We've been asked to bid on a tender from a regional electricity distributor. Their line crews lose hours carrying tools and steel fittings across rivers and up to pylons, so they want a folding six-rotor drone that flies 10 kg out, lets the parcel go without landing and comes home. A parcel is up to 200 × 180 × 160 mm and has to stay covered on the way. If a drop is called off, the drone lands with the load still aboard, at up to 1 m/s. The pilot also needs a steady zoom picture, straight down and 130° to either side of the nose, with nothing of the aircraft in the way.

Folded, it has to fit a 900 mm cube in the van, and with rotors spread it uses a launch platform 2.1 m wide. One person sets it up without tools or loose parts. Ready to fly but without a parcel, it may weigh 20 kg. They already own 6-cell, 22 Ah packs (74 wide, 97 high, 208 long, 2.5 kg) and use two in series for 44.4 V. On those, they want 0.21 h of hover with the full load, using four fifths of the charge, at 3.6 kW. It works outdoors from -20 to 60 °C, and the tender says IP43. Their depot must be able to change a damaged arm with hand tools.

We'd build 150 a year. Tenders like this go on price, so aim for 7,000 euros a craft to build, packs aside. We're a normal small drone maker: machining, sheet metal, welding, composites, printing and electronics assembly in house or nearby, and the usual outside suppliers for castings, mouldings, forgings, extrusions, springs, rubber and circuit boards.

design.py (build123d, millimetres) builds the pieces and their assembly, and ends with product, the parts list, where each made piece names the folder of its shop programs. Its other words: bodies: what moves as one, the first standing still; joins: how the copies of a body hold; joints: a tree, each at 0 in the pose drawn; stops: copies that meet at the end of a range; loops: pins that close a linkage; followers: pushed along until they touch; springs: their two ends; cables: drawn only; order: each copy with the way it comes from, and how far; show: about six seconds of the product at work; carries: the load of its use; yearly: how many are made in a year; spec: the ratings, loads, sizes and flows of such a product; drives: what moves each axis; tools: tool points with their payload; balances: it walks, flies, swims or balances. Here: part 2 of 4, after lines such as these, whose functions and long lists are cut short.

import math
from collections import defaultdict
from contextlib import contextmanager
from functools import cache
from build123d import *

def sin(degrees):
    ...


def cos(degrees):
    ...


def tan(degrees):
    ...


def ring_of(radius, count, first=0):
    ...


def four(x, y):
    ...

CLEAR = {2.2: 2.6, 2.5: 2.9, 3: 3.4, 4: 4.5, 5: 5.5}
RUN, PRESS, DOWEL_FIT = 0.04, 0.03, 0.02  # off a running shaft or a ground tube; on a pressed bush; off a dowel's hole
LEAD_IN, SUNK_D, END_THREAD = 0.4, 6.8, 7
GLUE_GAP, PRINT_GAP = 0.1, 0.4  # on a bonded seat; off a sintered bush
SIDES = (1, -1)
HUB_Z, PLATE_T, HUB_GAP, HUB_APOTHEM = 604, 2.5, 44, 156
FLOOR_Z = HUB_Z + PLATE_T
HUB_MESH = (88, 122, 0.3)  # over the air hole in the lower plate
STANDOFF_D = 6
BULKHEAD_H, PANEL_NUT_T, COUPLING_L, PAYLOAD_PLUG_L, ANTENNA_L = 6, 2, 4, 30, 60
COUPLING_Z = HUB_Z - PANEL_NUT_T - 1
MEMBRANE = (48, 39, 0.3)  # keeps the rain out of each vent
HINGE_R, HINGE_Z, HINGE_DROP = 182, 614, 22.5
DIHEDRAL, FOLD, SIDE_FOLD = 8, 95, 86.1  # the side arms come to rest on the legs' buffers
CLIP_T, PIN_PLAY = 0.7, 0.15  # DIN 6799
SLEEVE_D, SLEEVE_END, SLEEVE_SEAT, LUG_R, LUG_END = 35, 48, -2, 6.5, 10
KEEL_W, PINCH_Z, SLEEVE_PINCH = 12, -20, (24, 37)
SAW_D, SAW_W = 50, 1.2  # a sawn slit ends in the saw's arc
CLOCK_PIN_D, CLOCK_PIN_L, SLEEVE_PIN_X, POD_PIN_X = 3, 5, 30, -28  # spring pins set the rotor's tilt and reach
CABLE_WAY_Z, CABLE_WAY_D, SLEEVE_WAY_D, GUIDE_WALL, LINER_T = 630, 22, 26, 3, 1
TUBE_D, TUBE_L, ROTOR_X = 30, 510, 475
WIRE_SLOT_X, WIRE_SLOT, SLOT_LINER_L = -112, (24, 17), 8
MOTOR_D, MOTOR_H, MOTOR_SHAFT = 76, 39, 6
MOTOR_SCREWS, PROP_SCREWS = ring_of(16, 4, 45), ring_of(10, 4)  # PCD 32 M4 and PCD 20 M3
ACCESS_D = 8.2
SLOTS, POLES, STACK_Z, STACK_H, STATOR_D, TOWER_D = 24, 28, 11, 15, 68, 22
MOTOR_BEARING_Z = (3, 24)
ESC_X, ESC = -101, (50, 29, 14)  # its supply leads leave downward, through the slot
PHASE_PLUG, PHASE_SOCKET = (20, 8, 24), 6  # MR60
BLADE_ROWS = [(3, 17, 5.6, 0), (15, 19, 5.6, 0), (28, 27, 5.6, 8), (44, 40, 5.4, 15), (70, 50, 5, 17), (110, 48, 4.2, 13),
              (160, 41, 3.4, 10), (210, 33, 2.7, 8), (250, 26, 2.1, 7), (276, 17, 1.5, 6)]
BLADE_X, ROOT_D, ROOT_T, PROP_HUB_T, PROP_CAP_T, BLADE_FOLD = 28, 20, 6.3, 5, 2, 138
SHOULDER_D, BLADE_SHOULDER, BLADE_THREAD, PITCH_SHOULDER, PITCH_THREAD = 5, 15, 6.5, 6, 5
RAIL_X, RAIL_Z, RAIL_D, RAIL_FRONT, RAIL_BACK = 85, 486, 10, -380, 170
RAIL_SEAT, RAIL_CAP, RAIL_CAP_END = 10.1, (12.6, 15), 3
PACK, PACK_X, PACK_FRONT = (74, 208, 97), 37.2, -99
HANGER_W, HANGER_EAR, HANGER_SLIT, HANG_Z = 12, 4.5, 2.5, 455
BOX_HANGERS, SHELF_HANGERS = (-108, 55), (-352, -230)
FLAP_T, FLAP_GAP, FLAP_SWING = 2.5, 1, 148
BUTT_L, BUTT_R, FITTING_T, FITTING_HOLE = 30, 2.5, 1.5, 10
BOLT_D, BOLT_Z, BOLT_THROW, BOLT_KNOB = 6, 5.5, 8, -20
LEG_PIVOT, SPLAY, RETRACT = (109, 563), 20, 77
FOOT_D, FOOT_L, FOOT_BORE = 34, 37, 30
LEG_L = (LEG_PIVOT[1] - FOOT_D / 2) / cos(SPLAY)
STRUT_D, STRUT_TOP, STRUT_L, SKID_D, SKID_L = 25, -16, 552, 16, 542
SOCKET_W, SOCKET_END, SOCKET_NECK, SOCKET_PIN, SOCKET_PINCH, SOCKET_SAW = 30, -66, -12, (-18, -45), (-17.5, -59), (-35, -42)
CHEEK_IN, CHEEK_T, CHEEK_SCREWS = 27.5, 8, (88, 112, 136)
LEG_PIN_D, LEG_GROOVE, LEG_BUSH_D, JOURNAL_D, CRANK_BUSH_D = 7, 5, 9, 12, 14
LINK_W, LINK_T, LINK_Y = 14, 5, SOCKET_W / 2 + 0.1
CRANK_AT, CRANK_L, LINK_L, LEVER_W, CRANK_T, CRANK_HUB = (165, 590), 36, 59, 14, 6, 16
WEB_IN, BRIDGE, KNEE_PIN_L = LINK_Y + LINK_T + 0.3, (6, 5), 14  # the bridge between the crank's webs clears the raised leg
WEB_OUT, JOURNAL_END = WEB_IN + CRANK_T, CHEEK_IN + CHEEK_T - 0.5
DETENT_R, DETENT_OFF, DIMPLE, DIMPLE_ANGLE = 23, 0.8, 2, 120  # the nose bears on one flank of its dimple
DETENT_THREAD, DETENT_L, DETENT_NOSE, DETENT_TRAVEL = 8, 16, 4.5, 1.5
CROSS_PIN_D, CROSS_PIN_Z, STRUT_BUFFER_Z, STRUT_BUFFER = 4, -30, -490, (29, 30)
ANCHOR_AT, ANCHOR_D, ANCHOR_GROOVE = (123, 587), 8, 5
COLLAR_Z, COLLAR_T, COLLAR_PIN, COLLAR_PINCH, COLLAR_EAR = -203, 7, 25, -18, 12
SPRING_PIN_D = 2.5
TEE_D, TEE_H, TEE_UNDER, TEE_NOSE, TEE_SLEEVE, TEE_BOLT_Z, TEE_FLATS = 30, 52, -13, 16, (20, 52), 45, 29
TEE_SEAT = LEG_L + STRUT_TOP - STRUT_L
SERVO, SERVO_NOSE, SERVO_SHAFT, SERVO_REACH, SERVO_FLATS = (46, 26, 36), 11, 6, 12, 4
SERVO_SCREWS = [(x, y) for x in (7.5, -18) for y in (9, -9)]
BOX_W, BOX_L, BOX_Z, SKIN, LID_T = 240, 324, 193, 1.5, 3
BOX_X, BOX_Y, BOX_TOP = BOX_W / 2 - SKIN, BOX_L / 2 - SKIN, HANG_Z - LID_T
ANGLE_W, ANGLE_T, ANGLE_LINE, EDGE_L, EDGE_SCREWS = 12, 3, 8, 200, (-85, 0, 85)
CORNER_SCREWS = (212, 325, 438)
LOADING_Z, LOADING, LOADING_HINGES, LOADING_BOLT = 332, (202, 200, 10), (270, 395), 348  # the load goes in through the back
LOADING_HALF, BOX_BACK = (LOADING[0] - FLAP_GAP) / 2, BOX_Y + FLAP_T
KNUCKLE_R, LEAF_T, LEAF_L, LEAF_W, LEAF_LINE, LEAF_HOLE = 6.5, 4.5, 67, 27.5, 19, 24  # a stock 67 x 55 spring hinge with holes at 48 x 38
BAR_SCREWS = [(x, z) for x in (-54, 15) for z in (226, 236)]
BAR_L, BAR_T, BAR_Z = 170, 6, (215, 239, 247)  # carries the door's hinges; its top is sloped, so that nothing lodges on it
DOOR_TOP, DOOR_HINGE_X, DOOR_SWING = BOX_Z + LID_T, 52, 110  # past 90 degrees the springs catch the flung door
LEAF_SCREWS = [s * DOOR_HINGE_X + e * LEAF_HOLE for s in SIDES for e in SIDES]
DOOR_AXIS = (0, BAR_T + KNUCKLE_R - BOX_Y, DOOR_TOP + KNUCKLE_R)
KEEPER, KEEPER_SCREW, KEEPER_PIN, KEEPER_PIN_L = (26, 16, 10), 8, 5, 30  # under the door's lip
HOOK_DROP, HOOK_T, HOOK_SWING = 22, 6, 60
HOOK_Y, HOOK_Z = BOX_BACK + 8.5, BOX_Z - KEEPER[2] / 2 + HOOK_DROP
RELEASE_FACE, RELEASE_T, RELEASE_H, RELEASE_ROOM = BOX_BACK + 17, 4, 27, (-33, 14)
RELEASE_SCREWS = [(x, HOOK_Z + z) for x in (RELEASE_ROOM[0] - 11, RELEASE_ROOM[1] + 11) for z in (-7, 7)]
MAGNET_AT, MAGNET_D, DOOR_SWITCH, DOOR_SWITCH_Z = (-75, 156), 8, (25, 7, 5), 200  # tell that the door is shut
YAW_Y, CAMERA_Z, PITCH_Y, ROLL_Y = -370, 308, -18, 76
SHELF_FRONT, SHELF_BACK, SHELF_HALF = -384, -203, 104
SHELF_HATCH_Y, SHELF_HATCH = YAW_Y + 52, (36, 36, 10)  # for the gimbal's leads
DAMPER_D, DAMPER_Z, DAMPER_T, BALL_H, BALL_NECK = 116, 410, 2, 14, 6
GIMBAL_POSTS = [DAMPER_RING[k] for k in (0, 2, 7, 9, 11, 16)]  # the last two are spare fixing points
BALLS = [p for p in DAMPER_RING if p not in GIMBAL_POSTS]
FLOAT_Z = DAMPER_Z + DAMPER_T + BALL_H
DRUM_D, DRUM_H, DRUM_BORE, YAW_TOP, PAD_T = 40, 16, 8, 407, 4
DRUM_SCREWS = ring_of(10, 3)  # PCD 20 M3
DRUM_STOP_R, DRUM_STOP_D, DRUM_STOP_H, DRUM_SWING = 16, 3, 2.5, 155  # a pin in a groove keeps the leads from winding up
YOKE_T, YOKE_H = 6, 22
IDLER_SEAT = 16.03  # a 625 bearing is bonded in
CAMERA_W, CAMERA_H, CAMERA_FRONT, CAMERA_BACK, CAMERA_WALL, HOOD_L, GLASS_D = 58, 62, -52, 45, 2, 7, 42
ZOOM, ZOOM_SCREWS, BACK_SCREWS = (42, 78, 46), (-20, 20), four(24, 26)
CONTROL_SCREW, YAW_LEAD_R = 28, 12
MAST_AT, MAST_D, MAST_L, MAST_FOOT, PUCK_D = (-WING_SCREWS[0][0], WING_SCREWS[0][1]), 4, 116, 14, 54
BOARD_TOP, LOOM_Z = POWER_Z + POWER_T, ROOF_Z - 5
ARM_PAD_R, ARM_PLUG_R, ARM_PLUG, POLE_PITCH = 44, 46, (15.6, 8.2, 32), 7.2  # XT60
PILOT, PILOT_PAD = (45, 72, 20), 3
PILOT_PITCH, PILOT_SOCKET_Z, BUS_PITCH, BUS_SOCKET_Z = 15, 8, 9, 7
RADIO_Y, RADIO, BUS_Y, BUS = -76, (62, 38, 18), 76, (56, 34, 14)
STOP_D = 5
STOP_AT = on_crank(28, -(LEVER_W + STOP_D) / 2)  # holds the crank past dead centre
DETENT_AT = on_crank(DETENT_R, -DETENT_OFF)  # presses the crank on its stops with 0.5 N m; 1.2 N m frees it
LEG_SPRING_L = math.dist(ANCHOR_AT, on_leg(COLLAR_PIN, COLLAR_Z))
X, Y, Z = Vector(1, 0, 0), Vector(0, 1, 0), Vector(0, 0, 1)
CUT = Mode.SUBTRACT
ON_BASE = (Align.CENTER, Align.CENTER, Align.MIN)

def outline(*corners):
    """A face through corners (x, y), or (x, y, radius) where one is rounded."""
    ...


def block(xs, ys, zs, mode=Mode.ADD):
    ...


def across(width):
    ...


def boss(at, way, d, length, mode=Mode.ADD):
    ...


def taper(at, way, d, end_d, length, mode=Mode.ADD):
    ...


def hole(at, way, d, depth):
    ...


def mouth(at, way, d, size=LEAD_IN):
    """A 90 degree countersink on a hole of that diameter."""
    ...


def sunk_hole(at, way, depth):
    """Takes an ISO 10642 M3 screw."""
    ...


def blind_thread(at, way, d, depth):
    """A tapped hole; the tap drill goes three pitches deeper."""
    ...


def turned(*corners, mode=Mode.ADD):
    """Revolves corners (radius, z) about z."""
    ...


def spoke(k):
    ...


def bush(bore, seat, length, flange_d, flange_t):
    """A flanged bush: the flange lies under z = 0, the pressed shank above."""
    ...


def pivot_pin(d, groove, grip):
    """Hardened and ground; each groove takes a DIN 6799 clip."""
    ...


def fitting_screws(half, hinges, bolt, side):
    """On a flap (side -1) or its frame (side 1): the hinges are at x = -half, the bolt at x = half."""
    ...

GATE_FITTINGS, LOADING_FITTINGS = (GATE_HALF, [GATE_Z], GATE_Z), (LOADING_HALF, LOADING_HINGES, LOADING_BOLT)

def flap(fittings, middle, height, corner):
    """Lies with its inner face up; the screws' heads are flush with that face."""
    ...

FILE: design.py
# ======================================================================== Legs
@cache
def make_retract_cheek():
    """In the craft's x and z, centred on y = 0. It is countersunk from both faces, so that it serves on either side."""
    half = CHEEK_T / 2
    with BuildPart() as cheek:
        with BuildSketch(Plane.XZ):
            add(outline((82, HUB_Z), (82, 588, 6), (103, 548, 12), (182, 577, 8), (182, HUB_Z, 3)))
            add(outline((90, 592, 3.5), (102, 571, 3.5), (126, 577, 3.5), (112, 592, 3.5)), mode=CUT)
            for at, d in ((LEG_PIVOT, LEG_PIN_D), (CRANK_AT, CRANK_BUSH_D), (STOP_AT, STOP_D - DOWEL_FIT), (ANCHOR_AT, CLEAR[3]), (DETENT_AT, DETENT_THREAD)):
                with Locations(at):
                    Circle(d / 2, mode=CUT)
        extrude(amount=half, both=True)
        for x, z in SERVO_SCREWS:
            for s in SIDES:
                sunk_hole((CRANK_AT[0] + x, s * half, CRANK_AT[1] + z), -s * Y, half)
        for x in CHEEK_SCREWS:
            blind_thread((x, 0, HUB_Z), -Z, 3, 6.5)
    return cheek.part


@cache
def make_leg_socket():
    half = SOCKET_W / 2
    with BuildPart() as socket:
        with BuildSketch(Plane.XZ):
            add(outline((half, SOCKET_END), (half, SOCKET_NECK), (7, 9, 7), (-6, 9, 7), (-25, -40, 8), (-25, SOCKET_END, 4)))
        extrude(amount=half, both=True)
        with BuildSketch(Plane.XY.offset(SOCKET_END)):  # the outer side is round
            Rectangle(SOCKET_W, SOCKET_W, align=(Align.MIN, Align.CENTER))
            Circle(half, mode=CUT)
        extrude(amount=SOCKET_NECK - SOCKET_END, mode=CUT)
        hole((0, 0, SOCKET_END), Z, STRUT_D, STRUT_TOP - SOCKET_END)
        mouth((0, 0, SOCKET_END), Z, STRUT_D)
        hole((0, -half, 0), Y, LEG_BUSH_D, SOCKET_W)
        with BuildSketch(Plane.XZ):
            with Locations((SOCKET_SAW[0], SOCKET_SAW[1] - SAW_D / 2)):
                SlotCenterToCenter(SAW_D, SAW_D, rotation=90)
        extrude(amount=SAW_W / 2, both=True, mode=CUT)
        hole((SOCKET_PIN[0], -half, SOCKET_PIN[1]), Y, LEG_PIN_D, SOCKET_W)
        hole((0, -SOCKET_W, CROSS_PIN_Z), Y, CROSS_PIN_D, 2 * SOCKET_W)
        x, z = SOCKET_PINCH
        hole((x, 0, z), Y, CLEAR[3], half)
        hole((x, KEEL_W / 2, z), Y, 6, half)
        hole((x, 0, z), -Y, 3, half)
    return socket.part


@cache
def make_leg_bush():  # its long flange spaces the socket from the cheek
    return bush(LEG_PIN_D, LEG_BUSH_D, 8, 11, CHEEK_IN - SOCKET_W / 2 - 0.2)


@cache
def make_crank_bush():
    return bush(JOURNAL_D, CRANK_BUSH_D, CHEEK_T - 0.3, CRANK_HUB, 0.9)


@cache
def make_leg_pin():
    return pivot_pin(LEG_PIN_D, LEG_GROOVE, 2 * (CHEEK_IN + CHEEK_T))


@cache
def make_link_pin():
    return pivot_pin(LEG_PIN_D, LEG_GROOVE, 2 * (LINK_Y + LINK_T))


KNEE_GROOVE = WEB_OUT - LINK_Y + PIN_PLAY


@cache
def make_knee_pin():
    """Its end at z = 0 is pressed into the crank's web."""
    near, far = KNEE_GROOVE, KNEE_GROOVE + CLIP_T + 0.1
    with BuildPart() as pin:
        Cylinder((LEG_PIN_D - RUN) / 2, KNEE_PIN_L, align=ON_BASE)
        chamfer(pin.edges().filter_by(GeomType.CIRCLE), LEAD_IN)
        turned((LEG_GROOVE / 2, near), (LEG_PIN_D, near), (LEG_PIN_D, far), (LEG_GROOVE / 2, far), mode=CUT)
    return pin.part


KNEE_SEAT = LEG_PIN_D - RUN - PRESS
DIMPLES = [(DETENT_R, 0), (DETENT_R, -LEVER_W / 2 - 0.2)]  # the second is the detent's lead-in


@cache
def make_retract_crank():
    """Two webs and their bridge, with a journal in each cheek. The servo's flats drive it by a slot, which passes on torque but no landing load."""
    half, end, journal = LEVER_W / 2, CRANK_L + LEVER_W / 2, JOURNAL_D - 2 * RUN
    with BuildPart() as crank:
        with BuildSketch():
            add(outline((-9, -half, half), (end, -half, half), (end, half, half), (14, half, 12), (5, 11, 8), (-9, 11, half)))
        extrude(amount=WEB_OUT, both=True)
        block(across(2 * end), (-LEVER_W, BRIDGE[1]), across(2 * WEB_IN), CUT)
        block((BRIDGE[0], end), across(2 * LEVER_W), across(2 * WEB_IN), CUT)
        for s in SIDES:
            boss((0, 0, s * WEB_OUT), s * Z, journal, JOURNAL_END - WEB_OUT - LEAD_IN)
            taper((0, 0, s * (JOURNAL_END - LEAD_IN)), s * Z, journal, journal - 2 * LEAD_IN, LEAD_IN)
            for x, y in DIMPLES:
                taper((x, y, s * WEB_OUT), -s * Z, 2 * DIMPLE * tan(DIMPLE_ANGLE / 2), 0, DIMPLE, CUT)
        with BuildSketch():
            SlotCenterToCenter(5, SERVO_FLATS)
            with Locations((CRANK_L, 0)):
                Circle(KNEE_SEAT / 2)
        extrude(amount=JOURNAL_END, both=True, mode=CUT)
    return crank.part


@cache
def make_retract_link():
    with BuildPart() as link:
        with BuildSketch():
            with Locations((LINK_L / 2, 0)):
                SlotCenterToCenter(LINK_L, LINK_W)
            with Locations((0, 0), (LINK_L, 0)):
                Circle(LEG_PIN_D / 2, mode=CUT)
        extrude(amount=LINK_T)
    return link.part


@cache
def make_spring_anchor():
    with BuildPart() as anchor:
        Cylinder(ANCHOR_D / 2, 2 * CHEEK_IN)
        chamfer(anchor.edges().filter_by(GeomType.CIRCLE), LEAD_IN)
        turned((ANCHOR_GROOVE / 2, -1), (4, -1), (4, 1), (ANCHOR_GROOVE / 2, 1), mode=CUT)
        for s in SIDES:
            blind_thread((0, 0, s * CHEEK_IN), -s * Z, 3, END_THREAD)
    return anchor.part


@cache
def make_strut_collar():
    inner, outer = COLLAR_PINCH - 4, COLLAR_PIN + 4
    with BuildPart() as collar:
        with BuildSketch() as plan:
            Circle(STRUT_D / 2 + 2)
            add(outline((inner, -COLLAR_EAR / 2, 1), (outer, -COLLAR_EAR / 2, 1), (outer, COLLAR_EAR / 2, 1), (inner, COLLAR_EAR / 2, 1)))
            fillet([v for v in plan.vertices() if abs(v.X) < STRUT_D / 2 + 1.5], 1.6)
            Circle(STRUT_D / 2, mode=CUT)
            Rectangle(-inner, HANGER_SLIT, align=(Align.MAX, Align.CENTER), mode=CUT)
            with Locations((outer, 0)):
                SlotCenterToCenter(18, HANGER_SLIT, mode=CUT)  # the spring's eye lies in this fork
        extrude(amount=COLLAR_T / 2, both=True)
        hole((COLLAR_PINCH, 0, 0), Y, CLEAR[3], COLLAR_EAR / 2)
        hole((COLLAR_PINCH, 0, 0), -Y, 3, COLLAR_EAR / 2)
        hole((COLLAR_PIN, -COLLAR_EAR / 2, 0), Y, SPRING_PIN_D - DOWEL_FIT, COLLAR_EAR)
    return collar.part


@cache
def make_skid_tee():
    """The skid runs along y through the origin. The closed socket bears 47 MPa when one foot takes 250 N."""
    r = TEE_D / 2
    with BuildPart() as tee:
        turned((0, TEE_UNDER), (TEE_NOSE / 2, TEE_UNDER), (r, 0), (r, TEE_H), (0, TEE_H))
        hole((0, 0, TEE_SEAT), Z, STRUT_D + GLUE_GAP, TEE_H)
        mouth((0, 0, TEE_H), -Z, STRUT_D + GLUE_GAP)
        hole((0, -TEE_D, 0), Y, TEE_SLEEVE[0] + GLUE_GAP, 2 * TEE_D)
        for s in SIDES:
            block((s * TEE_FLATS / 2, s * TEE_D), across(TEE_D), (2 * TEE_BOLT_Z - TEE_H, TEE_H), CUT)
        hole((-r, 0, TEE_BOLT_Z), X, 4 + GLUE_GAP, TEE_D)
    return tee.part


@cache
def make_tee_sleeve():
    """Spreads the tee's grip along the skid."""
    d, length = TEE_SLEEVE
    with BuildPart() as sleeve:
        Cylinder(d / 2, length)
        chamfer(sleeve.edges().filter_by(GeomType.CIRCLE), 1)
        hole((0, 0, -length / 2), Z, SKID_D + GLUE_GAP, length)
    return sleeve.part


@cache
def make_skid_foot():
    """Its mouth is at z = 0."""
    r, bore, seam = FOOT_D / 2, SKID_D - 0.6, FOOT_L / 2
    with BuildPart() as foot:
        turned((0, 0), (r - 5, 0), (r, 8, 8), (r, seam - 0.8), (r - 0.5, seam), (r, seam + 0.8), (r, FOOT_L - 11, 12), (r - 7, FOOT_L, 7), (0, FOOT_L))
        hole((0, 0, 0), Z, bore, FOOT_BORE)
        mouth((0, 0, 0), Z, bore, 1)
    return foot.part


# ======================================================================== Cargo box
def panel(half, low, high, thickness, screws, larger=()):
    """A flat panel from y = low to high, with its screw holes."""
    with BuildPart() as sheet:
        with BuildSketch():
            with Locations((0, (low + high) / 2)):
                RectangleRounded(2 * half, high - low, 1.5)
            with Locations(screws):
                Circle(CLEAR[3] / 2, mode=CUT)
        extrude(amount=thickness)
        for x, y, d in larger:
            hole((x, y, 0), Z, d, thickness)
    return sheet.part


def wall_screws(half):
    return [(s * (half - ANGLE_LINE), z) for s in SIDES for z in CORNER_SCREWS] + [(u, BOX_TOP - ANGLE_LINE) for u in EDGE_SCREWS]


LID_SCREWS = [p for s in SIDES for u in EDGE_SCREWS for p in ((s * (BOX_X - ANGLE_LINE), u), (u, s * (BOX_Y - ANGLE_LINE)))]
LEAF_ON_BAR, LEAF_ON_DOOR = [(x, DOOR_AXIS[2] + LEAF_LINE) for x in LEAF_SCREWS], [(x, DOOR_AXIS[1] + LEAF_LINE) for x in LEAF_SCREWS]
KEEPER_SCREWS = [(s * KEEPER_SCREW, BOX_BACK - KEEPER[1] / 2) for s in SIDES]


@cache
def make_box_side():
    return panel(BOX_Y, DOOR_TOP, BOX_TOP, SKIN, wall_screws(BOX_Y))


@cache
def make_box_front():
    """Its lower edge ends the door's swing."""
    return panel(BOX_X, DOOR_TOP, BOX_TOP, SKIN, wall_screws(BOX_X) + BAR_SCREWS)


@cache
def make_box_back():
    """Lies with its inner face up."""
    with BuildPart() as back:
        add(panel(BOX_X, DOOR_TOP, BOX_TOP, FLAP_T, wall_screws(BOX_X) + [(-x, z) for x, z in fitting_screws(*LOADING_FITTINGS, 1)]))
        with BuildSketch():
            with Locations((0, LOADING_Z)):
                RectangleRounded(*LOADING)
        extrude(amount=FLAP_T, mode=CUT)
        for x, z in RELEASE_SCREWS:
            sunk_hole((x, z, FLAP_T), -Z, FLAP_T)
    return back.part


@cache
def make_loading_hatch():  # also the way to the hangers' screws
    return flap(LOADING_FITTINGS, LOADING_Z, LOADING[1] - 2 * FLAP_GAP, LOADING[2] - FLAP_GAP)


@cache
def make_box_roof():
    return panel(BOX_W / 2, -BOX_L / 2, BOX_BACK, LID_T, LID_SCREWS, [(s * RAIL_X, y, CLEAR[4]) for s in SIDES for y in BOX_HANGERS])


@cache
def make_drop_door():
    """Narrower at its hinges, where it swings up between the side walls."""
    front = DOOR_AXIS[1] + 1.5
    side = [(BOX_X - 1, front, 2), (BOX_X - 1, front + 12, 6), (BOX_W / 2, front + 18, 6), (BOX_W / 2, BOX_BACK, 2)]
    with BuildPart() as door:
        with BuildSketch():
            add(outline(*side, *[(-x, y, r) for x, y, r in reversed(side)]))
            with Locations(LEAF_ON_DOOR):
                Circle(CLEAR[5] / 2, mode=CUT)
            with Locations(MAGNET_AT):
                Circle(MAGNET_D / 2 + GLUE_GAP, mode=CUT)
        extrude(amount=LID_T)
        for x, y in KEEPER_SCREWS:
            sunk_hole((x, y, LID_T), -Z, LID_T)
    return door.part


BAR_SECTION = [(0, BAR_Z[0]), (BAR_T, BAR_Z[0]), (BAR_T, BAR_Z[1]), (0.6, BAR_Z[2]), (0, BAR_Z[2])]


@cache
def make_hinge_bar():
    """Its back lies on the front wall, at y = 0."""
    with BuildPart() as bar:
        with BuildSketch(Plane.YZ):
            add(outline(*BAR_SECTION))
        extrude(amount=BAR_L / 2, both=True)
        for screws, d in ((BAR_SCREWS, 3), (LEAF_ON_BAR, 5)):
            for x, z in screws:
                hole((x, 0, z), Y, d, BAR_T)
    return bar.part


def angle(low, high, screws, one_leg=(), other_leg=()):
    """Stock angle along z, its heel on the axis, tapped M3 in both legs."""
    with BuildPart() as bar:
        with BuildSketch(Plane.XY.offset(low)):
            add(outline((0, 0), (ANGLE_W, 0), (ANGLE_W, ANGLE_T), (ANGLE_T, ANGLE_T), (ANGLE_T, ANGLE_W), (0, ANGLE_W)))
        extrude(amount=high - low)
        for z in (*screws, *one_leg):
            hole((ANGLE_LINE, 0, z), Y, 3, ANGLE_T)
        for z in (*screws, *other_leg):
            hole((0, ANGLE_LINE, z), X, 3, ANGLE_T)
    return bar.part


@cache
def make_corner_angle():
    """All four are alike, so the threads for the hatch's hinges and keep are in each."""
    hinges, keep = ([z for x, z in fitting_screws(*LOADING_FITTINGS, 1) if x * s < 0] for s in SIDES)
    return angle(CORNER_SCREWS[0] - 5, BOX_TOP, CORNER_SCREWS, hinges, keep)


@cache
def make_edge_angle():
    return angle(*across(EDGE_L), EDGE_SCREWS)


@cache
def make_release_bracket():
    """In the craft's frame: a bridge on the outside of the back wall, with the hook under it."""
    (left, right), t, under = RELEASE_ROOM, RELEASE_T, RELEASE_FACE - RELEASE_T
    first, last, flange = RELEASE_SCREWS[0][0] - 6, RELEASE_SCREWS[-1][0] + 6, BOX_BACK + t
    with BuildPart() as bracket:
        with BuildSketch(Plane.XY.offset(HOOK_Z)):
            add(outline((first, BOX_BACK), (left, BOX_BACK), (left, under, 2), (right, under, 2), (right, BOX_BACK), (last, BOX_BACK), (last, flange, 1),
                        (right + t, flange, 2), (right + t, RELEASE_FACE, 2), (left - t, RELEASE_FACE, 2), (left - t, flange, 2), (first, flange, 1)))
        extrude(amount=RELEASE_H / 2, both=True)
        hole((0, under, HOOK_Z), Y, SERVO_SHAFT + 2, t)
        for x, z in SERVO_SCREWS:
            sunk_hole((x, under, HOOK_Z + z), Y, t)
        for x, z in RELEASE_SCREWS:
            hole((x, BOX_BACK, z), Y, CLEAR[3], t)
    return bracket.part


def shaft_section(play=0):
    """The servo's shaft, with its two flats along x."""
    with BuildSketch() as section:
        Circle((SERVO_SHAFT + play) / 2)
        Rectangle(2 * SERVO_SHAFT, SERVO_FLATS + play, mode=Mode.INTERSECT)
    return section.sketch


@cache
def make_door_hook():
    """Lies flat with the shaft on z. The keeper's pin lies straight under the shaft; the long jaw draws it up from 5 mm lower."""
    jaw = -HOOK_DROP - KEEPER_PIN / 2
    with BuildPart() as hook:
        with BuildSketch():
            add(outline((-11, 8, 7), (-11, jaw - 5, 5), (16, jaw - 5, 1), (16, jaw - 2, 1), (4, jaw, 10), (-4, jaw, 3.2), (-4, -14, 3.2), (8, -6, 5), (8, 8, 5)))
            add(shaft_section(), mode=CUT)
        extrude(amount=HOOK_T / 2, both=True)
        hole((0, 0, 0), Y, 3, 8)
    return hook.part


@cache
def make_door_keeper():
    with BuildPart() as keeper:
        with BuildSketch():
            RectangleRounded(*KEEPER[:2], 2)
        extrude(amount=KEEPER[2])
        hole((0, -KEEPER[1] / 2, KEEPER[2] / 2), Y, KEEPER_PIN - DOWEL_FIT, KEEPER[1])
        for s in SIDES:
            hole((s * KEEPER_SCREW, 0, 0), Z, 3, KEEPER[2])
    return keeper.part


# ======================================================================== Gimbal
@cache
def make_camera_shelf():
    side = [(SHELF_HALF, SHELF_FRONT, 3), (SHELF_HALF - 8, SHELF_HANGERS[0] + 18, 10), (66, SHELF_HANGERS[0] + 42, 20),
            (66, SHELF_HANGERS[1] - 42, 20), (SHELF_HALF - 8, SHELF_HANGERS[1] - 18, 10), (SHELF_HALF - 4, SHELF_BACK, 3)]
    with BuildPart() as shelf:
        with BuildSketch():
            add(outline(*side, *[(-x, y, r) for x, y, r in reversed(side)]))
            with Locations([(s * RAIL_X, y) for s in SIDES for y in SHELF_HANGERS]):
                Circle(CLEAR[4] / 2, mode=CUT)
            with Locations([(x, YAW_Y + y) for x, y in GIMBAL_POSTS[:4]]):
                Circle(CLEAR[3] / 2, mode=CUT)
            with Locations((0, SHELF_HATCH_Y)):
                RectangleRounded(*SHELF_HATCH, mode=CUT)
        extrude(amount=LID_T)
    return shelf.part


@cache
def make_damper_ring():
    with BuildPart() as plate:
        with BuildSketch():
            Circle(DAMPER_D / 2)
            Circle(36, mode=CUT)
            with Locations(BALLS):
                Circle(BALL_NECK / 2, mode=CUT)
            with Locations(GIMBAL_POSTS):
                Circle(CLEAR[3] / 2, mode=CUT)
        extrude(amount=DAMPER_T)
    return plate.part


def drum_screws(turn):
    """A gimbal motor's three screws, turned about its axis."""
    return [(x * cos(turn) - y * sin(turn), x * sin(turn) + y * cos(turn)) for x, y in DRUM_SCREWS]


@cache
def make_damper_plate():
    with BuildPart() as plate:
        with BuildSketch():
            Circle(DAMPER_D / 2)
            Circle(DRUM_BORE / 2, mode=CUT)
            with Locations(BALLS):
                Circle(BALL_NECK / 2, mode=CUT)
            with Locations(GIMBAL_POSTS):
                Circle(STANDOFF_D / 2 + 1.5, mode=CUT)
            with Locations(drum_screws(-90) + [(s * CONTROL_SCREW, 0) for s in SIDES] + [(0, YAW_LEAD_R)]):
                Circle(CLEAR[3] / 2, mode=CUT)
        extrude(amount=DAMPER_T)
    return plate.part


@cache
def make_yaw_housing():
    with BuildPart() as housing:
        with BuildSketch():
            Circle(DRUM_D / 2)
            Circle(DRUM_BORE / 2, mode=CUT)
            with Locations(DRUM_SCREWS):
                Circle(CLEAR[3] / 2, mode=CUT)
            with PolarLocations(YAW_LEAD_R, 3, 60):
                Circle(6, mode=CUT)
        extrude(amount=FLOAT_Z - YAW_TOP)
    return housing.part


# Each motor's frame: its origin is the stator's back, and z points to the rotor's face
YAW_MOTOR = Plane((0, 0, YAW_TOP), x_dir=-Y, z_dir=-Z)
ROLL_MOTOR = Plane((0, ROLL_Y, CAMERA_Z), x_dir=-Z, z_dir=-Y)
PITCH_MOTOR = Plane((CAMERA_W / 2 + DRUM_H, PITCH_Y, CAMERA_Z), x_dir=-Y, z_dir=-X)


def motor_seat(motor, on_rotor, thickness):
    """Three counterbored holes in the pad that lies on one face of a gimbal motor."""
    way = motor.z_dir if on_rotor else -motor.z_dir
    for x, y in DRUM_SCREWS:
        at = motor.from_local_coords((x, y, DRUM_H * on_rotor))
        hole(at, way, CLEAR[3], PAD_T)
        hole(at + way * PAD_T, way, 6.4, thickness - PAD_T)


@cache
def make_yaw_arm():
    top, back = YAW_TOP - DRUM_H, ROLL_Y + 10
    with BuildPart() as arm:
        with BuildSketch(Plane.YZ):
            add(outline((0, top), (0, top - 7), (ROLL_Y, top - 7, 24), (ROLL_Y, CAMERA_Z), (back, CAMERA_Z), (back, top, 32)))
        extrude(amount=10, both=True)
        boss((0, 0, top), -Z, DRUM_D, 7)
        boss((0, ROLL_Y, CAMERA_Z), Y, DRUM_D, 16)
        fillet(arm.edges().sort_by(Axis.Y)[-1], 3)
        with BuildSketch(Plane.YZ):  # cable groove
            add(outline((-4, top + 1), (-4, top - 3.5), (back - 4, top - 3.5, 28), (back - 4, CAMERA_Z), (back + 1, CAMERA_Z), (back + 1, top + 1)))
        extrude(amount=3, both=True, mode=CUT)
        hole((0, ROLL_Y, CAMERA_Z), Y, DRUM_BORE + 1, 11)
        block(across(6), (ROLL_Y, back), (CAMERA_Z, CAMERA_Z + 12), CUT)  # room for the roll motor's lead
        motor_seat(YAW_MOTOR, True, 7)
        motor_seat(ROLL_MOTOR, False, 16)
    return arm.part


IDLER_X = -CAMERA_W / 2 - 1


@cache
def make_roll_yoke():
    back, inner = ROLL_Y - DRUM_H, CAMERA_W / 2 + DRUM_H
    outer = inner + YOKE_T
    with BuildPart() as yoke:
        with BuildSketch(Plane.XY.offset(CAMERA_Z)):
            add(outline((outer, PITCH_Y), (outer, back, 28), (-outer, back, 28), (-outer, PITCH_Y),
                        (-inner, PITCH_Y), (-inner, back - 8, 21), (inner, back - 8, 21), (inner, PITCH_Y)))
        extrude(amount=YOKE_H / 2, both=True)
        boss((0, back, CAMERA_Z), -Y, DRUM_D, 8)
        boss((inner, PITCH_Y, CAMERA_Z), X, DRUM_D, YOKE_T)
        boss((-outer, PITCH_Y, CAMERA_Z), X, DRUM_D, outer + IDLER_X)
        hole((IDLER_X, PITCH_Y, CAMERA_Z), -X, IDLER_SEAT, outer)
        hole((0, back, CAMERA_Z), -Y, DRUM_BORE, 8)
        block((inner, inner + 3), (PITCH_Y - 4, PITCH_Y + 34), (CAMERA_Z - 2.5, CAMERA_Z + 2.5), CUT)  # cable groove
        motor_seat(ROLL_MOTOR, True, 8)
        motor_seat(PITCH_MOTOR, False, YOKE_T)
    return yoke.part


def camera_section(inset=0):
    return outline(*[(x, y, 5 - inset) for x, y in four(CAMERA_W / 2 - inset, CAMERA_H / 2 - inset)])


@cache
def make_camera_shell():
    """About the pitch axis, open at the back."""
    half, inside = CAMERA_W / 2, CAMERA_FRONT + CAMERA_WALL
    with BuildPart() as shell:
        with BuildSketch(Plane.XZ.offset(-CAMERA_BACK)):
            add(camera_section())
        extrude(amount=CAMERA_BACK - CAMERA_FRONT)
        chamfer(shell.faces().sort_by(Axis.Y)[0].edges(), 1)
        taper((0, CAMERA_FRONT, 0), -Y, 52, 48, HOOD_L)
        with BuildSketch(Plane.XZ.offset(-CAMERA_BACK)):
            add(camera_section(CAMERA_WALL))
            with Locations(BACK_SCREWS):
                RectangleRounded(7, 7, 2, mode=CUT)
        extrude(amount=CAMERA_BACK - inside, mode=CUT)
        with BuildSketch(Plane.XY.offset(CAMERA_H / 2)):
            with Locations([(s * 13, -3) for s in SIDES]), GridLocations(4, 0, 3, 1):
                Rectangle(2, 84)
        extrude(amount=0.8)
        block(across(12), (inside, CAMERA_BACK - 6), (-CAMERA_H / 2 + 1, -ZOOM[2] / 2))
        boss((half, 0, 0), -X, 30, PAD_T)
        boss((-half, 0, 0), X, 11, 7)
        hole((0, inside, 0), -Y, GLASS_D - 4, HOOD_L + CAMERA_WALL)
        hole((0, CAMERA_FRONT - HOOD_L, 0), Y, GLASS_D + 0.3, 4)
        hole((half, 0, 0), -X, DRUM_BORE, PAD_T)
        hole((-half, 0, 0), X, 5, 7)
        for y, z in drum_screws(180):
            hole((half, y, z), -X, CLEAR[3], PAD_T)
            hole((-half, y, z), X, 5, CAMERA_WALL)  # for the key
        for y in ZOOM_SCREWS:
            sunk_hole((0, y, -CAMERA_H / 2), Z, (CAMERA_H - ZOOM[2]) / 2)
        for x, z in BACK_SCREWS:
            hole((x, CAMERA_BACK, z), -Y, 1.7, 8)
    return shell.part


@cache
def make_camera_back():
    with BuildPart() as back:
        with BuildSketch():
            add(camera_section())
            with Locations(BACK_SCREWS):
                Circle(CLEAR[2.2] / 2, mode=CUT)
        extrude(amount=3)
        chamfer(back.faces().sort_by(Axis.Z)[-1].outer_wire().edges(), 1)
    return back.part


# ======================================================================== Bought units
@cache
def tube(d, bore, length):
    with BuildPart() as part:
        with BuildSketch():
            Circle(d / 2)
            Circle(bore / 2, mode=CUT)
        extrude(amount=length)
    return part.part


@cache
def make_arm_tube():
    with BuildPart() as arm:
        boss((SLEEVE_SEAT, 0, 0), X, TUBE_D - RUN, TUBE_L)
        hole((SLEEVE_SEAT, 0, 0), X, TUBE_D - 2, TUBE_L)
        with BuildSketch():
            with Locations((ROTOR_X + WIRE_SLOT_X, 0)):
                SlotOverall(*WIRE_SLOT)
        extrude(amount=TUBE_D, mode=CUT)
        for x in (SLEEVE_PIN_X, ROTOR_X + POD_PIN_X):
            hole((x, 0, 0), Z, CLOCK_PIN_D, TUBE_D)
        for x, y in MOTOR_SCREWS:  # the motor's screws pass, so that it comes off a finished arm
            hole((ROTOR_X + x, y, -TUBE_D / 2), Z, ACCESS_D, TUBE_D)
    return arm.part


@cache
def make_strut():
    """In the leg's frame."""
    with BuildPart() as strut:
        boss((0, 0, STRUT_TOP), -Z, STRUT_D - RUN, STRUT_L)
        hole((0, 0, STRUT_TOP), -Z, STRUT_D - 2, STRUT_L)
        hole((0, -STRUT_D, CROSS_PIN_Z), Y, CROSS_PIN_D, 2 * STRUT_D)
        hole((-STRUT_D, 0, TEE_BOLT_Z - LEG_L), X, 4 + GLUE_GAP, 2 * STRUT_D)
    return strut.part


@cache
def make_rail_cap():
    """Its mouth is at z = 0."""
    d, length = RAIL_CAP
    with BuildPart() as cap:
        turned((0, 0), (d / 2, 0, 0.5), (d / 2, length, 5), (0, length))
        hole((0, 0, 0), Z, RAIL_D + GLUE_GAP, length - RAIL_CAP_END)
    return cap.part


@cache
def make_motor_stator():
    """Base, bearing tower and laminations."""
    low, high = MOTOR_BEARING_Z
    with BuildPart() as stator:
        turned((7.5, 0), (MOTOR_D / 2 - 0.5, 0), (MOTOR_D / 2 - 0.5, 6), (TOWER_D / 2, 6), (TOWER_D / 2, high + 5), (7.5, high + 5),
               (7.5, high), (6.5, high), (6.5, low + 5), (7.5, low + 5))
        with BuildSketch(Plane.XY.offset(STACK_Z)):
            Circle(STATOR_D / 2)
            Circle(STATOR_D / 2 - 1.5, mode=CUT)
            with PolarLocations(STATOR_D / 2, SLOTS, 180 / SLOTS):
                Rectangle(5, 2, mode=CUT)
            with PolarLocations(26, SLOTS):
                Rectangle(14, 2.6)
            Circle(21)
            Circle(TOWER_D / 2 - 1, mode=CUT)
        extrude(amount=STACK_H)
        for x, y in MOTOR_SCREWS:
            hole((x, y, 0), Z, 4, 6)
        for x, y in ring_of(27, 6, 30):
            hole((x, y, 0), Z, 12, 6)
    return stator.part


@cache
def make_motor_winding():
    with BuildPart() as winding:
        with Locations((0, 0, STACK_Z + STACK_H / 2)), PolarLocations(27, SLOTS):
            Box(10, 5.4, STACK_H + 5)
            Box(10, 2.6, STACK_H, mode=CUT)
        turned((21.5, STACK_Z - 3.5), (24, STACK_Z - 3.5), (24, STACK_Z - 1.5), (21.5, STACK_Z - 1.5))
    return winding.part

@cache
def make_motor_rotor():
    """Bell, magnets, shaft and retaining ring."""
    r, shaft, (low, high) = MOTOR_D / 2, MOTOR_SHAFT / 2, MOTOR_BEARING_Z
    with BuildPart() as rotor:
        turned((0, 1), (4.2, 1), (4.2, low), (shaft, low), (shaft, high + 5), (4.2, high + 5), (4.2, 32), (r - 1.5, 32), (r - 1.5, 6.6), (r, 6.6),
               (r, 34), (r - 2, 36), (14, 36), (14, MOTOR_H), (shaft - 0.02, MOTOR_H), (shaft - 0.02, MOTOR_H + 3.5), (shaft - 0.5, MOTOR_H + 4), (0, MOTOR_H + 4))
        with Locations((0, 0, STACK_Z + STACK_H / 2)), PolarLocations(STATOR_D / 2 + 1.6, POLES):
            Box(2.4, 6, STACK_H)
        for x, y in ring_of(26.5, 8):
            hole((x, y, 32), Z, 13, 4)
        for x, y in PROP_SCREWS:
            hole((x, y, MOTOR_H), -Z, 3, 7)
    return rotor.part


def aerofoil(x, chord, thickness, pitch, hand):
    """A blade's section at x; the leading edge is on the side of hand."""
    def point(u, side):
        along = chord * (0.5 - u)
        up = side * thickness * 1.3 * math.sqrt(u) * (1 - u) + chord * 0.01 * pitch * u * (1 - u)
        return Vector(x, hand * (along * cos(pitch) - up * sin(pitch)), along * sin(pitch) + up * cos(pitch))
    stations = (0, 0.04, 0.15, 0.35, 0.6, 0.82, 1)
    return Wire([Edge.make_spline([point(u, side) for u in stations[::side]], parameters=list(range(len(stations)))) for side in SIDES])


@cache
def make_blade(hand):
    """hand is 1 on a rotor that turns anticlockwise, seen from above."""
    with BuildPart() as blade:
        add(Solid.make_loft([aerofoil(*row, hand) for row in BLADE_ROWS]))
        Cylinder(ROOT_D / 2, ROOT_T)
        Cylinder(SHOULDER_D / 2 + 0.02, ROOT_T, mode=CUT)
    return blade.part


@cache
def case(size, radius=3):
    """A boxed unit that stands on z = 0."""
    with BuildPart() as unit:
        with BuildSketch():
            RectangleRounded(size[0], size[1], radius)
        extrude(amount=size[2])
        chamfer(unit.faces().sort_by(Axis.Z)[-1].edges(), 0.8)
    return unit.part


PHASE_SEAT = Plane((ESC[0] / 2 - PHASE_SOCKET, 0, 5), x_dir=Y, z_dir=X).location


@cache
def make_speed_controller():
    socket = plug(PHASE_PLUG[0] + 0.1, PHASE_PLUG[1] + 0.1, PHASE_SOCKET)
    with BuildPart() as unit:
        add(case(ESC))
        add(PHASE_SEAT * socket, mode=CUT)
    return unit.part


@cache
def make_flight_controller():
    with BuildPart() as unit:
        add(case(PILOT))
        with Locations((0, 0, PILOT_SOCKET_Z)), GridLocations(PILOT[0], PILOT_PITCH, 2, 4):
            Box(4, 11, 5, mode=CUT)  # keyed sockets
    return unit.part


@cache
def make_radio():
    with BuildPart() as unit:
        add(case(RADIO))
        hole((14, 0, RADIO[2]), -Z, 28, 5)
        boss((14, 0, RADIO[2]), -Z, 11, 5)
        with Locations((14, 0, RADIO[2] - 2.5)), PolarLocations(9, 7):
            Box(9, 1, 5, rotation=(0, 0, 25))
        with Locations((-16, 0, RADIO[2])), GridLocations(4, 0, 6, 1):
            Box(2, 30, 6, mode=CUT)
    return unit.part


@cache
def make_bus_hub():
    with BuildPart() as unit:
        add(case(BUS))
        with Locations((0, 0, BUS_SOCKET_Z)), GridLocations(BUS[0], BUS_PITCH, 2, 3):
            Box(4, 7, 5, mode=CUT)  # keyed sockets
    return unit.part


@cache
def make_antenna_puck():
    """The mast's top is at z = 0."""
    r = PUCK_D / 2
    with BuildPart() as puck:
        turned((0, -8), (3.5, -8), (5, -1), (r - 8, 1), (r + 1, 7, 2.5), (r - 9, 14, 14), (0, 15))
        hole((0, 0, 0), -Z, MAST_D + 0.1, 8)
    return puck.part


@cache
def make_battery():
    """Stands on z = 0 with its front at y = 0."""
    w, length, h = PACK
    with BuildPart() as pack:
        with BuildSketch(Plane.XZ):
            with Locations((0, h / 2)):
                RectangleRounded(w, h, 4)
        extrude(amount=-length)
        with BuildSketch(Plane.XZ) as recess:
            with Locations((0, h / 2)):
                Rectangle(w - 16, h - 16)
            chamfer(recess.vertices(), 9)
        extrude(amount=-3, mode=CUT)
    return pack.part


@cache
def plug(width, thickness, length):
    """A keyed plug along z."""
    with BuildPart() as part:
        with BuildSketch() as section:
            Rectangle(width, thickness)
            chamfer(section.vertices().group_by(Axis.X)[-1], thickness / 4)
        extrude(amount=length)
    return part.part


@cache
def grommet(d, bore):
    r, wall = d / 2, PLATE_T
    with BuildPart() as part:
        turned((bore / 2, -1.5), (r + 1.5, -1.5), (r + 1.5, 0), (r, 0), (r, wall), (r + 1.5, wall), (r + 1.5, wall + 1.5), (bore / 2, wall + 1.5))
    return part.part


BULKHEAD_L = FLOOR_Z - COUPLING_Z + COUPLING_L


@cache
def bulkhead(d):
    """A socket whose flange stands on z = 0, with its thread below."""
    r = d / 2
    with BuildPart() as socket:
        turned((0, -BULKHEAD_L), (r - LEAD_IN, -BULKHEAD_L), (r, LEAD_IN - BULKHEAD_L), (r, 0), (r + 1.5, 0), (r + 1.5, 2), (r - 1, 2), (r - 1, BULKHEAD_H), (0, BULKHEAD_H))
    return socket.part


@cache
def panel_nut(d, flats):
    with BuildPart() as nut:
        with BuildSketch():
            RegularPolygon(flats / 2, 6, major_radius=False)
            Circle(d / 2, mode=CUT)
        extrude(amount=PANEL_NUT_T)
    return nut.part


@cache
def coupling(d, end_d, length):
    """A plug or an antenna that screws onto a bulkhead socket; its mouth is at z = 0."""
    r = d / 2 + 1.4
    with BuildPart() as part:
        turned((0, 0), (r, 0), (r, 9), (r - 0.8, 10), (end_d / 2, length, 2), (0, length))
        hole((0, 0, 0), Z, d, COUPLING_L + 0.5)
    return part.part


@cache
def edge_strip(opening, wall):
    """A rubber channel round a rounded opening in a plate that stands on z = 0."""
    def grown(by):
        return opening[0] + 2 * by, opening[1] + 2 * by, opening[2] + by

    with BuildPart() as strip:
        for low, thickness, inner, mode in ((-LINER_T, wall + 2 * LINER_T, -LINER_T, Mode.ADD), (0, wall, 0, CUT)):
            with BuildSketch(Plane.XY.offset(low)):
                RectangleRounded(*grown(1.5))
                RectangleRounded(*grown(inner), mode=CUT)
            extrude(amount=thickness, mode=mode)
    return strip.part


@cache
def make_slot_liner():  # keeps the leads off the cut carbon
    with BuildPart() as liner:
        with BuildSketch():
            SlotOverall(*WIRE_SLOT)
            SlotOverall(*[size - 2 * LINER_T for size in WIRE_SLOT], mode=CUT)
        extrude(amount=-SLOT_LINER_L)
    return liner.part


@cache
def make_vent_membrane():
    with BuildPart() as membrane:
        Box(*MEMBRANE, align=ON_BASE)
    return membrane.part


@cache
def make_hub_mesh():
    with BuildPart() as mesh:
        Box(*HUB_MESH, align=ON_BASE)
    return mesh.part


@cache
def make_cable_clip():
    """Sticks on z = 0; the leads run through it along y."""
    with BuildPart() as clip:
        block(across(14), across(10), (0, 0.6))
        with BuildSketch(Plane.XZ):
            add(outline((-5.5, 0), (5.5, 0), (5.5, 5.8, 2.5), (-5.5, 5.8, 2.5)))
            add(outline((-4.5, 0.6), (4.5, 0.6), (4.5, 4.8, 1.5), (-4.5, 4.8, 1.5)), mode=CUT)
        extrude(amount=2.5, both=True)
    return clip.part


@cache
def make_cable_tie():
    """Round a pack's two leads, behind the standoff that they straddle; it takes the pull off the board."""
    with BuildPart() as tie:
        with BuildSketch():
            SlotOverall(20.4, 8.4)
            with Locations((11.7, 0)):
                Rectangle(5, 5)
            SlotOverall(18, 6, mode=CUT)
        extrude(amount=4.8)
    return tie.part


ARM_LEAD_Z = BOARD_TOP + ARM_PLUG[1] / 2


@cache
def make_lead_clamp():
    """Sticks on z = 0, and grips an arm's two leads behind their plug; they run along x."""
    high = ARM_LEAD_Z - FLOOR_Z
    with BuildPart() as clamp:
        block(across(11), across(18), (0, 1.2))
        block(across(4), across(4), (0, high))
        with BuildSketch(Plane.YZ):
            with Locations((0, high)):
                SlotCenterToCenter(POLE_PITCH, 6.6)
        extrude(amount=2, both=True)
        for s in SIDES:
            hole((-2, s * POLE_PITCH / 2, high), X, 4, 4)
    return clamp.part


@cache
def make_servo_case():
    """Its face is z = 0, with the shaft on the z axis."""
    with BuildPart() as servo:
        with BuildSketch():
            with Locations((SERVO_NOSE - SERVO[0] / 2, 0)):
                RectangleRounded(SERVO[0], SERVO[1], 2)
        extrude(amount=-SERVO[2])
        chamfer(servo.faces().sort_by(Axis.Z)[0].edges(), 1)
        hole((0, 0, 0), -Z, SERVO_SHAFT, 1)
        hole((0, 0, -1), -Z, 10, 7)
        for x, y in SERVO_SCREWS:
            hole((x, y, 0), -Z, 3, 9)
    return servo.part


@cache
def make_servo_output():
    with BuildPart() as shaft:
        boss((0, 0, -8), Z, 10 - RUN, 7 - RUN)  # shut in by the case
        extrude(Pos(0, 0, -2) * shaft_section(-RUN), SERVO_REACH + 2)
        chamfer(shaft.faces().sort_by(Axis.Z)[-1].edges(), LEAD_IN)
    return shaft.part


DETENT_COLLAR = (5.6, 3, 6)  # diameter, and its ends when the nose is right out


@cache
def make_detent_body():
    """Its mouth is at z = 0."""
    d, low, high = DETENT_COLLAR
    with BuildPart() as body:
        add(rod(DETENT_THREAD, DETENT_L))
        hole((0, 0, 0), Z, DETENT_NOSE + RUN, low)
        hole((0, 0, low), Z, d + RUN, high - low + DETENT_TRAVEL)
        key_socket(DETENT_L, 4, 3)
    return body.part


@cache
def make_detent_nose():
    """Its tip is at z = 0."""
    (d, low, high), r = DETENT_COLLAR, DETENT_NOSE / 2
    low, high = low + DETENT_TRAVEL, high + DETENT_TRAVEL
    with BuildPart() as nose:
        turned((0, 0), (r, 0, r), (r, low), (d / 2, low), (d / 2, high), (0, high))
    return nose.part


@cache
def make_gimbal_stator():
    with BuildPart() as stator:
        turned((6, 0), (DRUM_D / 2, 0), (DRUM_D / 2, 7.5), (6, 7.5))
        boss((DRUM_STOP_R, 0, 7.5), Z, DRUM_STOP_D, DRUM_STOP_H)
        for x, y in DRUM_SCREWS:
            hole((x, y, 0), Z, 3, 6)
    return stator.part


@cache
def make_gimbal_rotor():
    with BuildPart() as rotor:
        turned((DRUM_BORE / 2, 0.5), (5.98, 0.5), (5.98, 8), (DRUM_D / 2, 8), (DRUM_D / 2, DRUM_H), (DRUM_BORE / 2, DRUM_H))
        with BuildSketch(Plane.XY.offset(8)):
            with BuildLine(mode=Mode.PRIVATE):
                groove = CenterArc((0, 0), DRUM_STOP_R, -DRUM_SWING, 2 * DRUM_SWING)
            SlotArc(groove, DRUM_STOP_D + 0.4)
        extrude(amount=DRUM_STOP_H, mode=CUT)
        for x, y in DRUM_SCREWS:
            hole((x, y, DRUM_H), -Z, 3, 6)
    return rotor.part


@cache
def make_gimbal_controller():
    with BuildPart() as unit:
        add(case((48, 44, 20)))
        block(across(2 * CONTROL_SCREW + 8), across(12), (0, 6))
        hole((0, 0, 0), Z, 30, 3)
        for s in SIDES:
            hole((s * CONTROL_SCREW, 0, 0), Z, 3, 6)
    return unit.part


@cache
def make_damper_ball():
    neck, lip, top = BALL_NECK / 2, BALL_NECK / 2 + 1, BALL_H + DAMPER_T
    with BuildPart() as ball:
        turned((1.5, -DAMPER_T - 1.5), (lip, -DAMPER_T - 1.5), (lip, -DAMPER_T), (neck, -DAMPER_T), (neck, 0), (lip + 0.5, 0), (8, BALL_H / 2, 9), (lip + 0.5, BALL_H),
               (neck, BALL_H), (neck, top), (lip, top), (lip, top + 1.5), (1.5, top + 1.5))
    return ball.part


@cache
def make_zoom_module():
    with BuildPart() as module:
        Box(*ZOOM)
        chamfer(module.edges().filter_by(Axis.Y), 3)
        boss((0, -ZOOM[1] / 2, 0), -Y, 36, 14)
        taper((0, -ZOOM[1] / 2 - 14, 0), Y, 30, 14, 3, CUT)
        for y in ZOOM_SCREWS:
            hole((0, y, -ZOOM[2] / 2), Z, 3, 6)
    return module.part


@cache
def make_hinge_leaf(moving):
    """A spring hinge along x; the fixed leaf stands up, and the moving one lies toward -y."""
    middle, room = LEAF_L / 4, across(2 * KNUCKLE_R + 0.6)
    with BuildPart() as leaf:
        if moving:
            block(across(LEAF_L), (-LEAF_W, 0), (-KNUCKLE_R, LEAF_T - KNUCKLE_R))
        else:
            block(across(LEAF_L), (KNUCKLE_R - LEAF_T, KNUCKLE_R), (0, LEAF_W))
        boss((-LEAF_L / 2, 0, 0), X, 2 * KNUCKLE_R, LEAF_L)
        for s in SIDES:
            block((s * (middle - 0.1), s * LEAF_L) if moving else (0, s * middle), room, room, CUT)
            at, way = ((s * LEAF_HOLE, -LEAF_LINE, LEAF_T - KNUCKLE_R), -Z) if moving else ((s * LEAF_HOLE, KNUCKLE_R - LEAF_T, LEAF_LINE), Y)
            hole(at, way, CLEAR[5], LEAF_T)
            mouth(at, way, CLEAR[5], (2.24 * 5 - CLEAR[5]) / 2)
        boss((-LEAF_L / 2, 0, 0), X, 4.1 if moving else 4, LEAF_L, CUT if moving else Mode.ADD)
    return leaf.part


def fitting_holes(x):
    for s in SIDES:
        hole((x, s * FITTING_HOLE, 0), Z, CLEAR[3], FITTING_T)


@cache
def make_butt_leaf(moving):
    """A butt hinge along y, lying on z = 0; the moving leaf points to x."""
    way, middle, room, end = 1 if moving else -1, BUTT_L / 4, 2 * BUTT_R + 0.6, (0, -BUTT_L / 2, BUTT_R)
    with BuildPart() as leaf:
        block((0, way * BUTT_L / 2), across(BUTT_L), (0, FITTING_T))
        boss(end, Y, 2 * BUTT_R - 0.2, BUTT_L)
        for s in SIDES:
            block(across(room), (s * (middle - 0.1), s * BUTT_L) if moving else (0, s * middle), (0, room), CUT)
        fitting_holes(way * FITTING_HOLE)
        boss(end, Y, 2 + RUN if moving else 2, BUTT_L, CUT if moving else Mode.ADD)
    return leaf.part


@cache
def make_bolt_case():
    """Lies on z = 0, with the flap's edge at x = 0. Its nose laps the frame, and stops the flap."""
    with BuildPart() as body:
        block((-38, 0), across(BUTT_L), (0, FITTING_T))
        block((-38, 4), across(10), (0, 10))
        hole((-37, 0, BOLT_Z), X, BOLT_D + 0.1, 41)
        with BuildSketch(Plane.XY.offset(BOLT_Z)):
            with Locations((BOLT_KNOB - BOLT_THROW / 2, 0)):
                SlotCenterToCenter(BOLT_THROW, 4 + RUN)
        extrude(amount=BOLT_Z, mode=CUT)
        fitting_holes(-FITTING_HOLE)
    return body.part


@cache
def make_bolt():
    with BuildPart() as bolt:
        boss((-26, 0, BOLT_Z), X, BOLT_D, 36)
        taper((10, 0, BOLT_Z), X, BOLT_D, BOLT_D - 2, 2)
        boss((BOLT_KNOB, 0, BOLT_Z), Z, 4, 6)
        taper((BOLT_KNOB, 0, BOLT_Z + 6), Z, 7, 9, 7)
    return bolt.part


@cache
def make_bolt_keep():
    with BuildPart() as keep:
        for width, height in ((BUTT_L, FITTING_T), (10, 10)):
            block((FITTING_HOLE - 5, FITTING_HOLE + 5), across(width), (0, height))
        hole((0, 0, BOLT_Z - 0.1), X, BOLT_D + 0.3, BUTT_L)
        fitting_holes(FITTING_HOLE)
    return keep.part


# ======================================================================== Standard parts
def key_socket(z, flats, depth):
    extrude(Pos(0, 0, z) * outline(*ring_of(flats / 2 / cos(30), 6)), -depth, mode=CUT)


def shank(d, length):
    return (0, -length), (0.38 * d, -length), (d / 2, 0.12 * d - length)


@cache
def button_screw(d, length):
    with BuildPart() as screw:
        turned(*shank(d, length), (d / 2, 0), (0.95 * d, 0), (0.95 * d, 0.1 * d), (0.75 * d, 0.36 * d), (0.42 * d, 0.55 * d), (0, 0.55 * d))
        key_socket(0.55 * d, d / 2 + 0.5, 0.35 * d)
    return screw.part


@cache
def cap_screw(d, length):
    with BuildPart() as screw:
        turned(*shank(d, length), (d / 2, 0), (d - 0.25, 0), (d - 0.25, d), (0, d))
        key_socket(d, d - 0.5, 0.55 * d)
    return screw.part


@cache
def sunk_screw(d, length):
    with BuildPart() as screw:
        turned(*shank(d, length), (d / 2, -0.62 * d), (1.12 * d, 0), (0, 0))
        key_socket(0, d / 2 + 0.5, 0.4 * d)
    return screw.part


@cache
def set_screw(d, length):
    with BuildPart() as screw:
        turned(*shank(d, length), (d / 2, 0), (0, 0))
        key_socket(0, d / 2, 1.5)
    return screw.part


@cache
def tapping_screw(d, length):
    with BuildPart() as screw:
        turned((0, -length), (0.1 * d, -length), (d / 2, 0.8 * d - length), (d / 2, 0), (0.95 * d, 0), (0.95 * d, 0.48 * d), (0.62 * d, 0.83 * d), (0, 0.83 * d))
        block(across(d), across(0.5), (0.4 * d, d), CUT)
        block(across(0.5), across(d), (0.4 * d, d), CUT)
    return screw.part


@cache
def shoulder_screw(d, length, thread, thread_length):
    r, head = (d - RUN) / 2, d / 2 + 1.5
    with BuildPart() as screw:
        turned(*shank(thread, length + thread_length), (thread / 2, -length), (r, -length), (r, 0), (head, 0), (head, 2), (head - 0.5, 2.5), (0, 2.5))
        key_socket(2.5, thread / 2 + 0.5, 1.8)
    return screw.part


@cache
def lock_nut(d, flats, height):
    with BuildPart() as nut:
        with BuildSketch():
            RegularPolygon(flats / 2, 6, major_radius=False)
        extrude(amount=height - 1.6)
        taper((0, 0, height - 1.6), Z, flats - 0.3, flats - 1.1, 1.6)
        hole((0, 0, 0), Z, d, height)
    return nut.part


@cache
def e_clip(groove):
    with BuildPart() as clip:
        with BuildSketch():
            Circle(groove + 0.5)
            Circle(groove / 2, mode=CUT)
            Rectangle(2 * groove, 0.84 * groove, align=(Align.MIN, Align.CENTER), mode=CUT)
        extrude(amount=CLIP_T)
    return clip.part


@cache
def rod(d, length):
    with BuildPart() as part:
        Cylinder(d / 2, length, align=ON_BASE)
        chamfer(part.edges().filter_by(GeomType.CIRCLE), 0.3)
    return part.part


@cache
def spring_pin(d, length):
    """ISO 8750, coiled; drawn as its hole squeezes it."""
    with BuildPart() as pin:
        add(rod(d, length))
        hole((0, 0, 0), Z, 0.6 * d, length)
    return pin.part


LEG_SPRING_D, LEG_WIRE, LEG_COIL = 7, 0.8, (20, 105)


@cache
def make_leg_spring():
    """From the eye on the collar, at z = 0, to the long hook on the anchor."""
    low, high = (SPRING_PIN_D + LEG_WIRE) / 2 + 0.02, (ANCHOR_GROOVE + LEG_WIRE) / 2 + 0.02
    with BuildPart() as spring:
        with Locations((0, 0, LEG_COIL[0])):
            add(tube(LEG_SPRING_D, LEG_SPRING_D - 2 * LEG_WIRE, LEG_COIL[1] - LEG_COIL[0]))
        for eye, r, end, way in ((0, low, LEG_COIL[0] + 0.5, Z), (LEG_SPRING_L, high, LEG_COIL[1] - 0.5, -Z)):
            with Locations((0, 0, eye)):
                Torus(r, LEG_WIRE / 2, rotation=(90, 0, 0))
            boss(Z * eye + way * r, way, LEG_WIRE - 0.05, abs(end - eye) - r)
            block((-LEG_WIRE, LEG_SPRING_D / 2 - 0.4), across(LEG_WIRE), (end - LEG_WIRE / 2, end + LEG_WIRE / 2))
    return spring.part


@cache
def make_insert():
    with BuildPart() as insert:
        turned((2, -6), (2.5, -6), (2.5, 0), (2, 0))
    return insert.part


# ======================================================================== Where each copy sits, in the order of assembly
places, bodies = defaultdict(list), defaultdict(list, frame=[])
joins, joints, stops, loops, followers, springs, drives, cables = ([] for _ in range(8))
order = []
bench = [order]
HERE = Location()


def point(frame, *at):
    return [round(v, 4) for v in (frame * Pos(*at)).position]


def heading(frame, way):
    return [round(v, 6) for v in ((frame * Pos(way)).position - frame.position).normalized()]


def facing(at, way, x_dir=None):
    return Plane(at, x_dir=x_dir, z_dir=way).location


def copy_of(piece, body, place):
    places[piece].append(place)
    bodies[body].append(f"{piece}-{len(places[piece])}")
    return bodies[body][-1]


def bring(copies, way, travel):
    bench[-1].append({"put": copies, "from": list(way), "travel": travel})


def put(piece, body, place, way=Z, travel=60):
    """One copy goes in; way is where it comes from, in its own frame."""
    name = copy_of(piece, body, place)
    bring([name], heading(place, way), travel)
    return name


def put_all(piece, body, frame, points, way=Z, travel=30, x_dir=None):
    """Copies that point one way, and come from there."""
    names = [copy_of(piece, body, frame * facing(at, way, x_dir)) for at in points]
    bring(names, heading(frame, way), travel)
    return names


def put_unit(parts, way, travel=60):
    names = [copy_of(*part) for part in parts]
    bring(names, way, travel)
    return names


@contextmanager
def aside(name, way, travel):
    """A group that is built on the bench first."""
    bench.append([])
    yield
    steps = bench.pop()
    bench[-1].append({"group": name, "steps": steps})
    bring([f"@{name}"], way, travel)


def level(points, z):
    return [(x, y, z) for x, y in points]


def join(how, base, *others):
    joins.extend([other, base, how] for other in others)


def joint(name, on, moves, frame, at, axis, kind="hinge", **more):
    joints.append({"name": name, "type": kind, "on": on, "moves": moves, "at": point(frame, *at), "axis": heading(frame, axis), **more})


def stop(name, at, *between):
    stops.append({"joint": name, "at": at, "between": list(between)})


def arm_frame(k):
    return spoke(k) * Pos(HINGE_R, 0, HINGE_Z) * Rot(0, -DIHEDRAL, 0) * Pos(0, 0, HINGE_DROP)


def side_frame(s):
    return Rot(0, 0, 90 - 90 * s)


def fit_pin(piece, clip, body, place, grip, travel):
    put(piece, body, place, -Z, travel)
    for s in SIDES:
        put(clip, body, place * facing((0, 0, s * (grip / 2 + PIN_PLAY + 0.05)), s * Z, X), -X, 20)


def fit_bulkheads(kind, points):
    put_all(f"{kind} socket", "frame", HERE, level(points, FLOOR_Z))
    put_all(f"{kind} socket nut", "frame", HERE, level(points, HUB_Z), -Z)
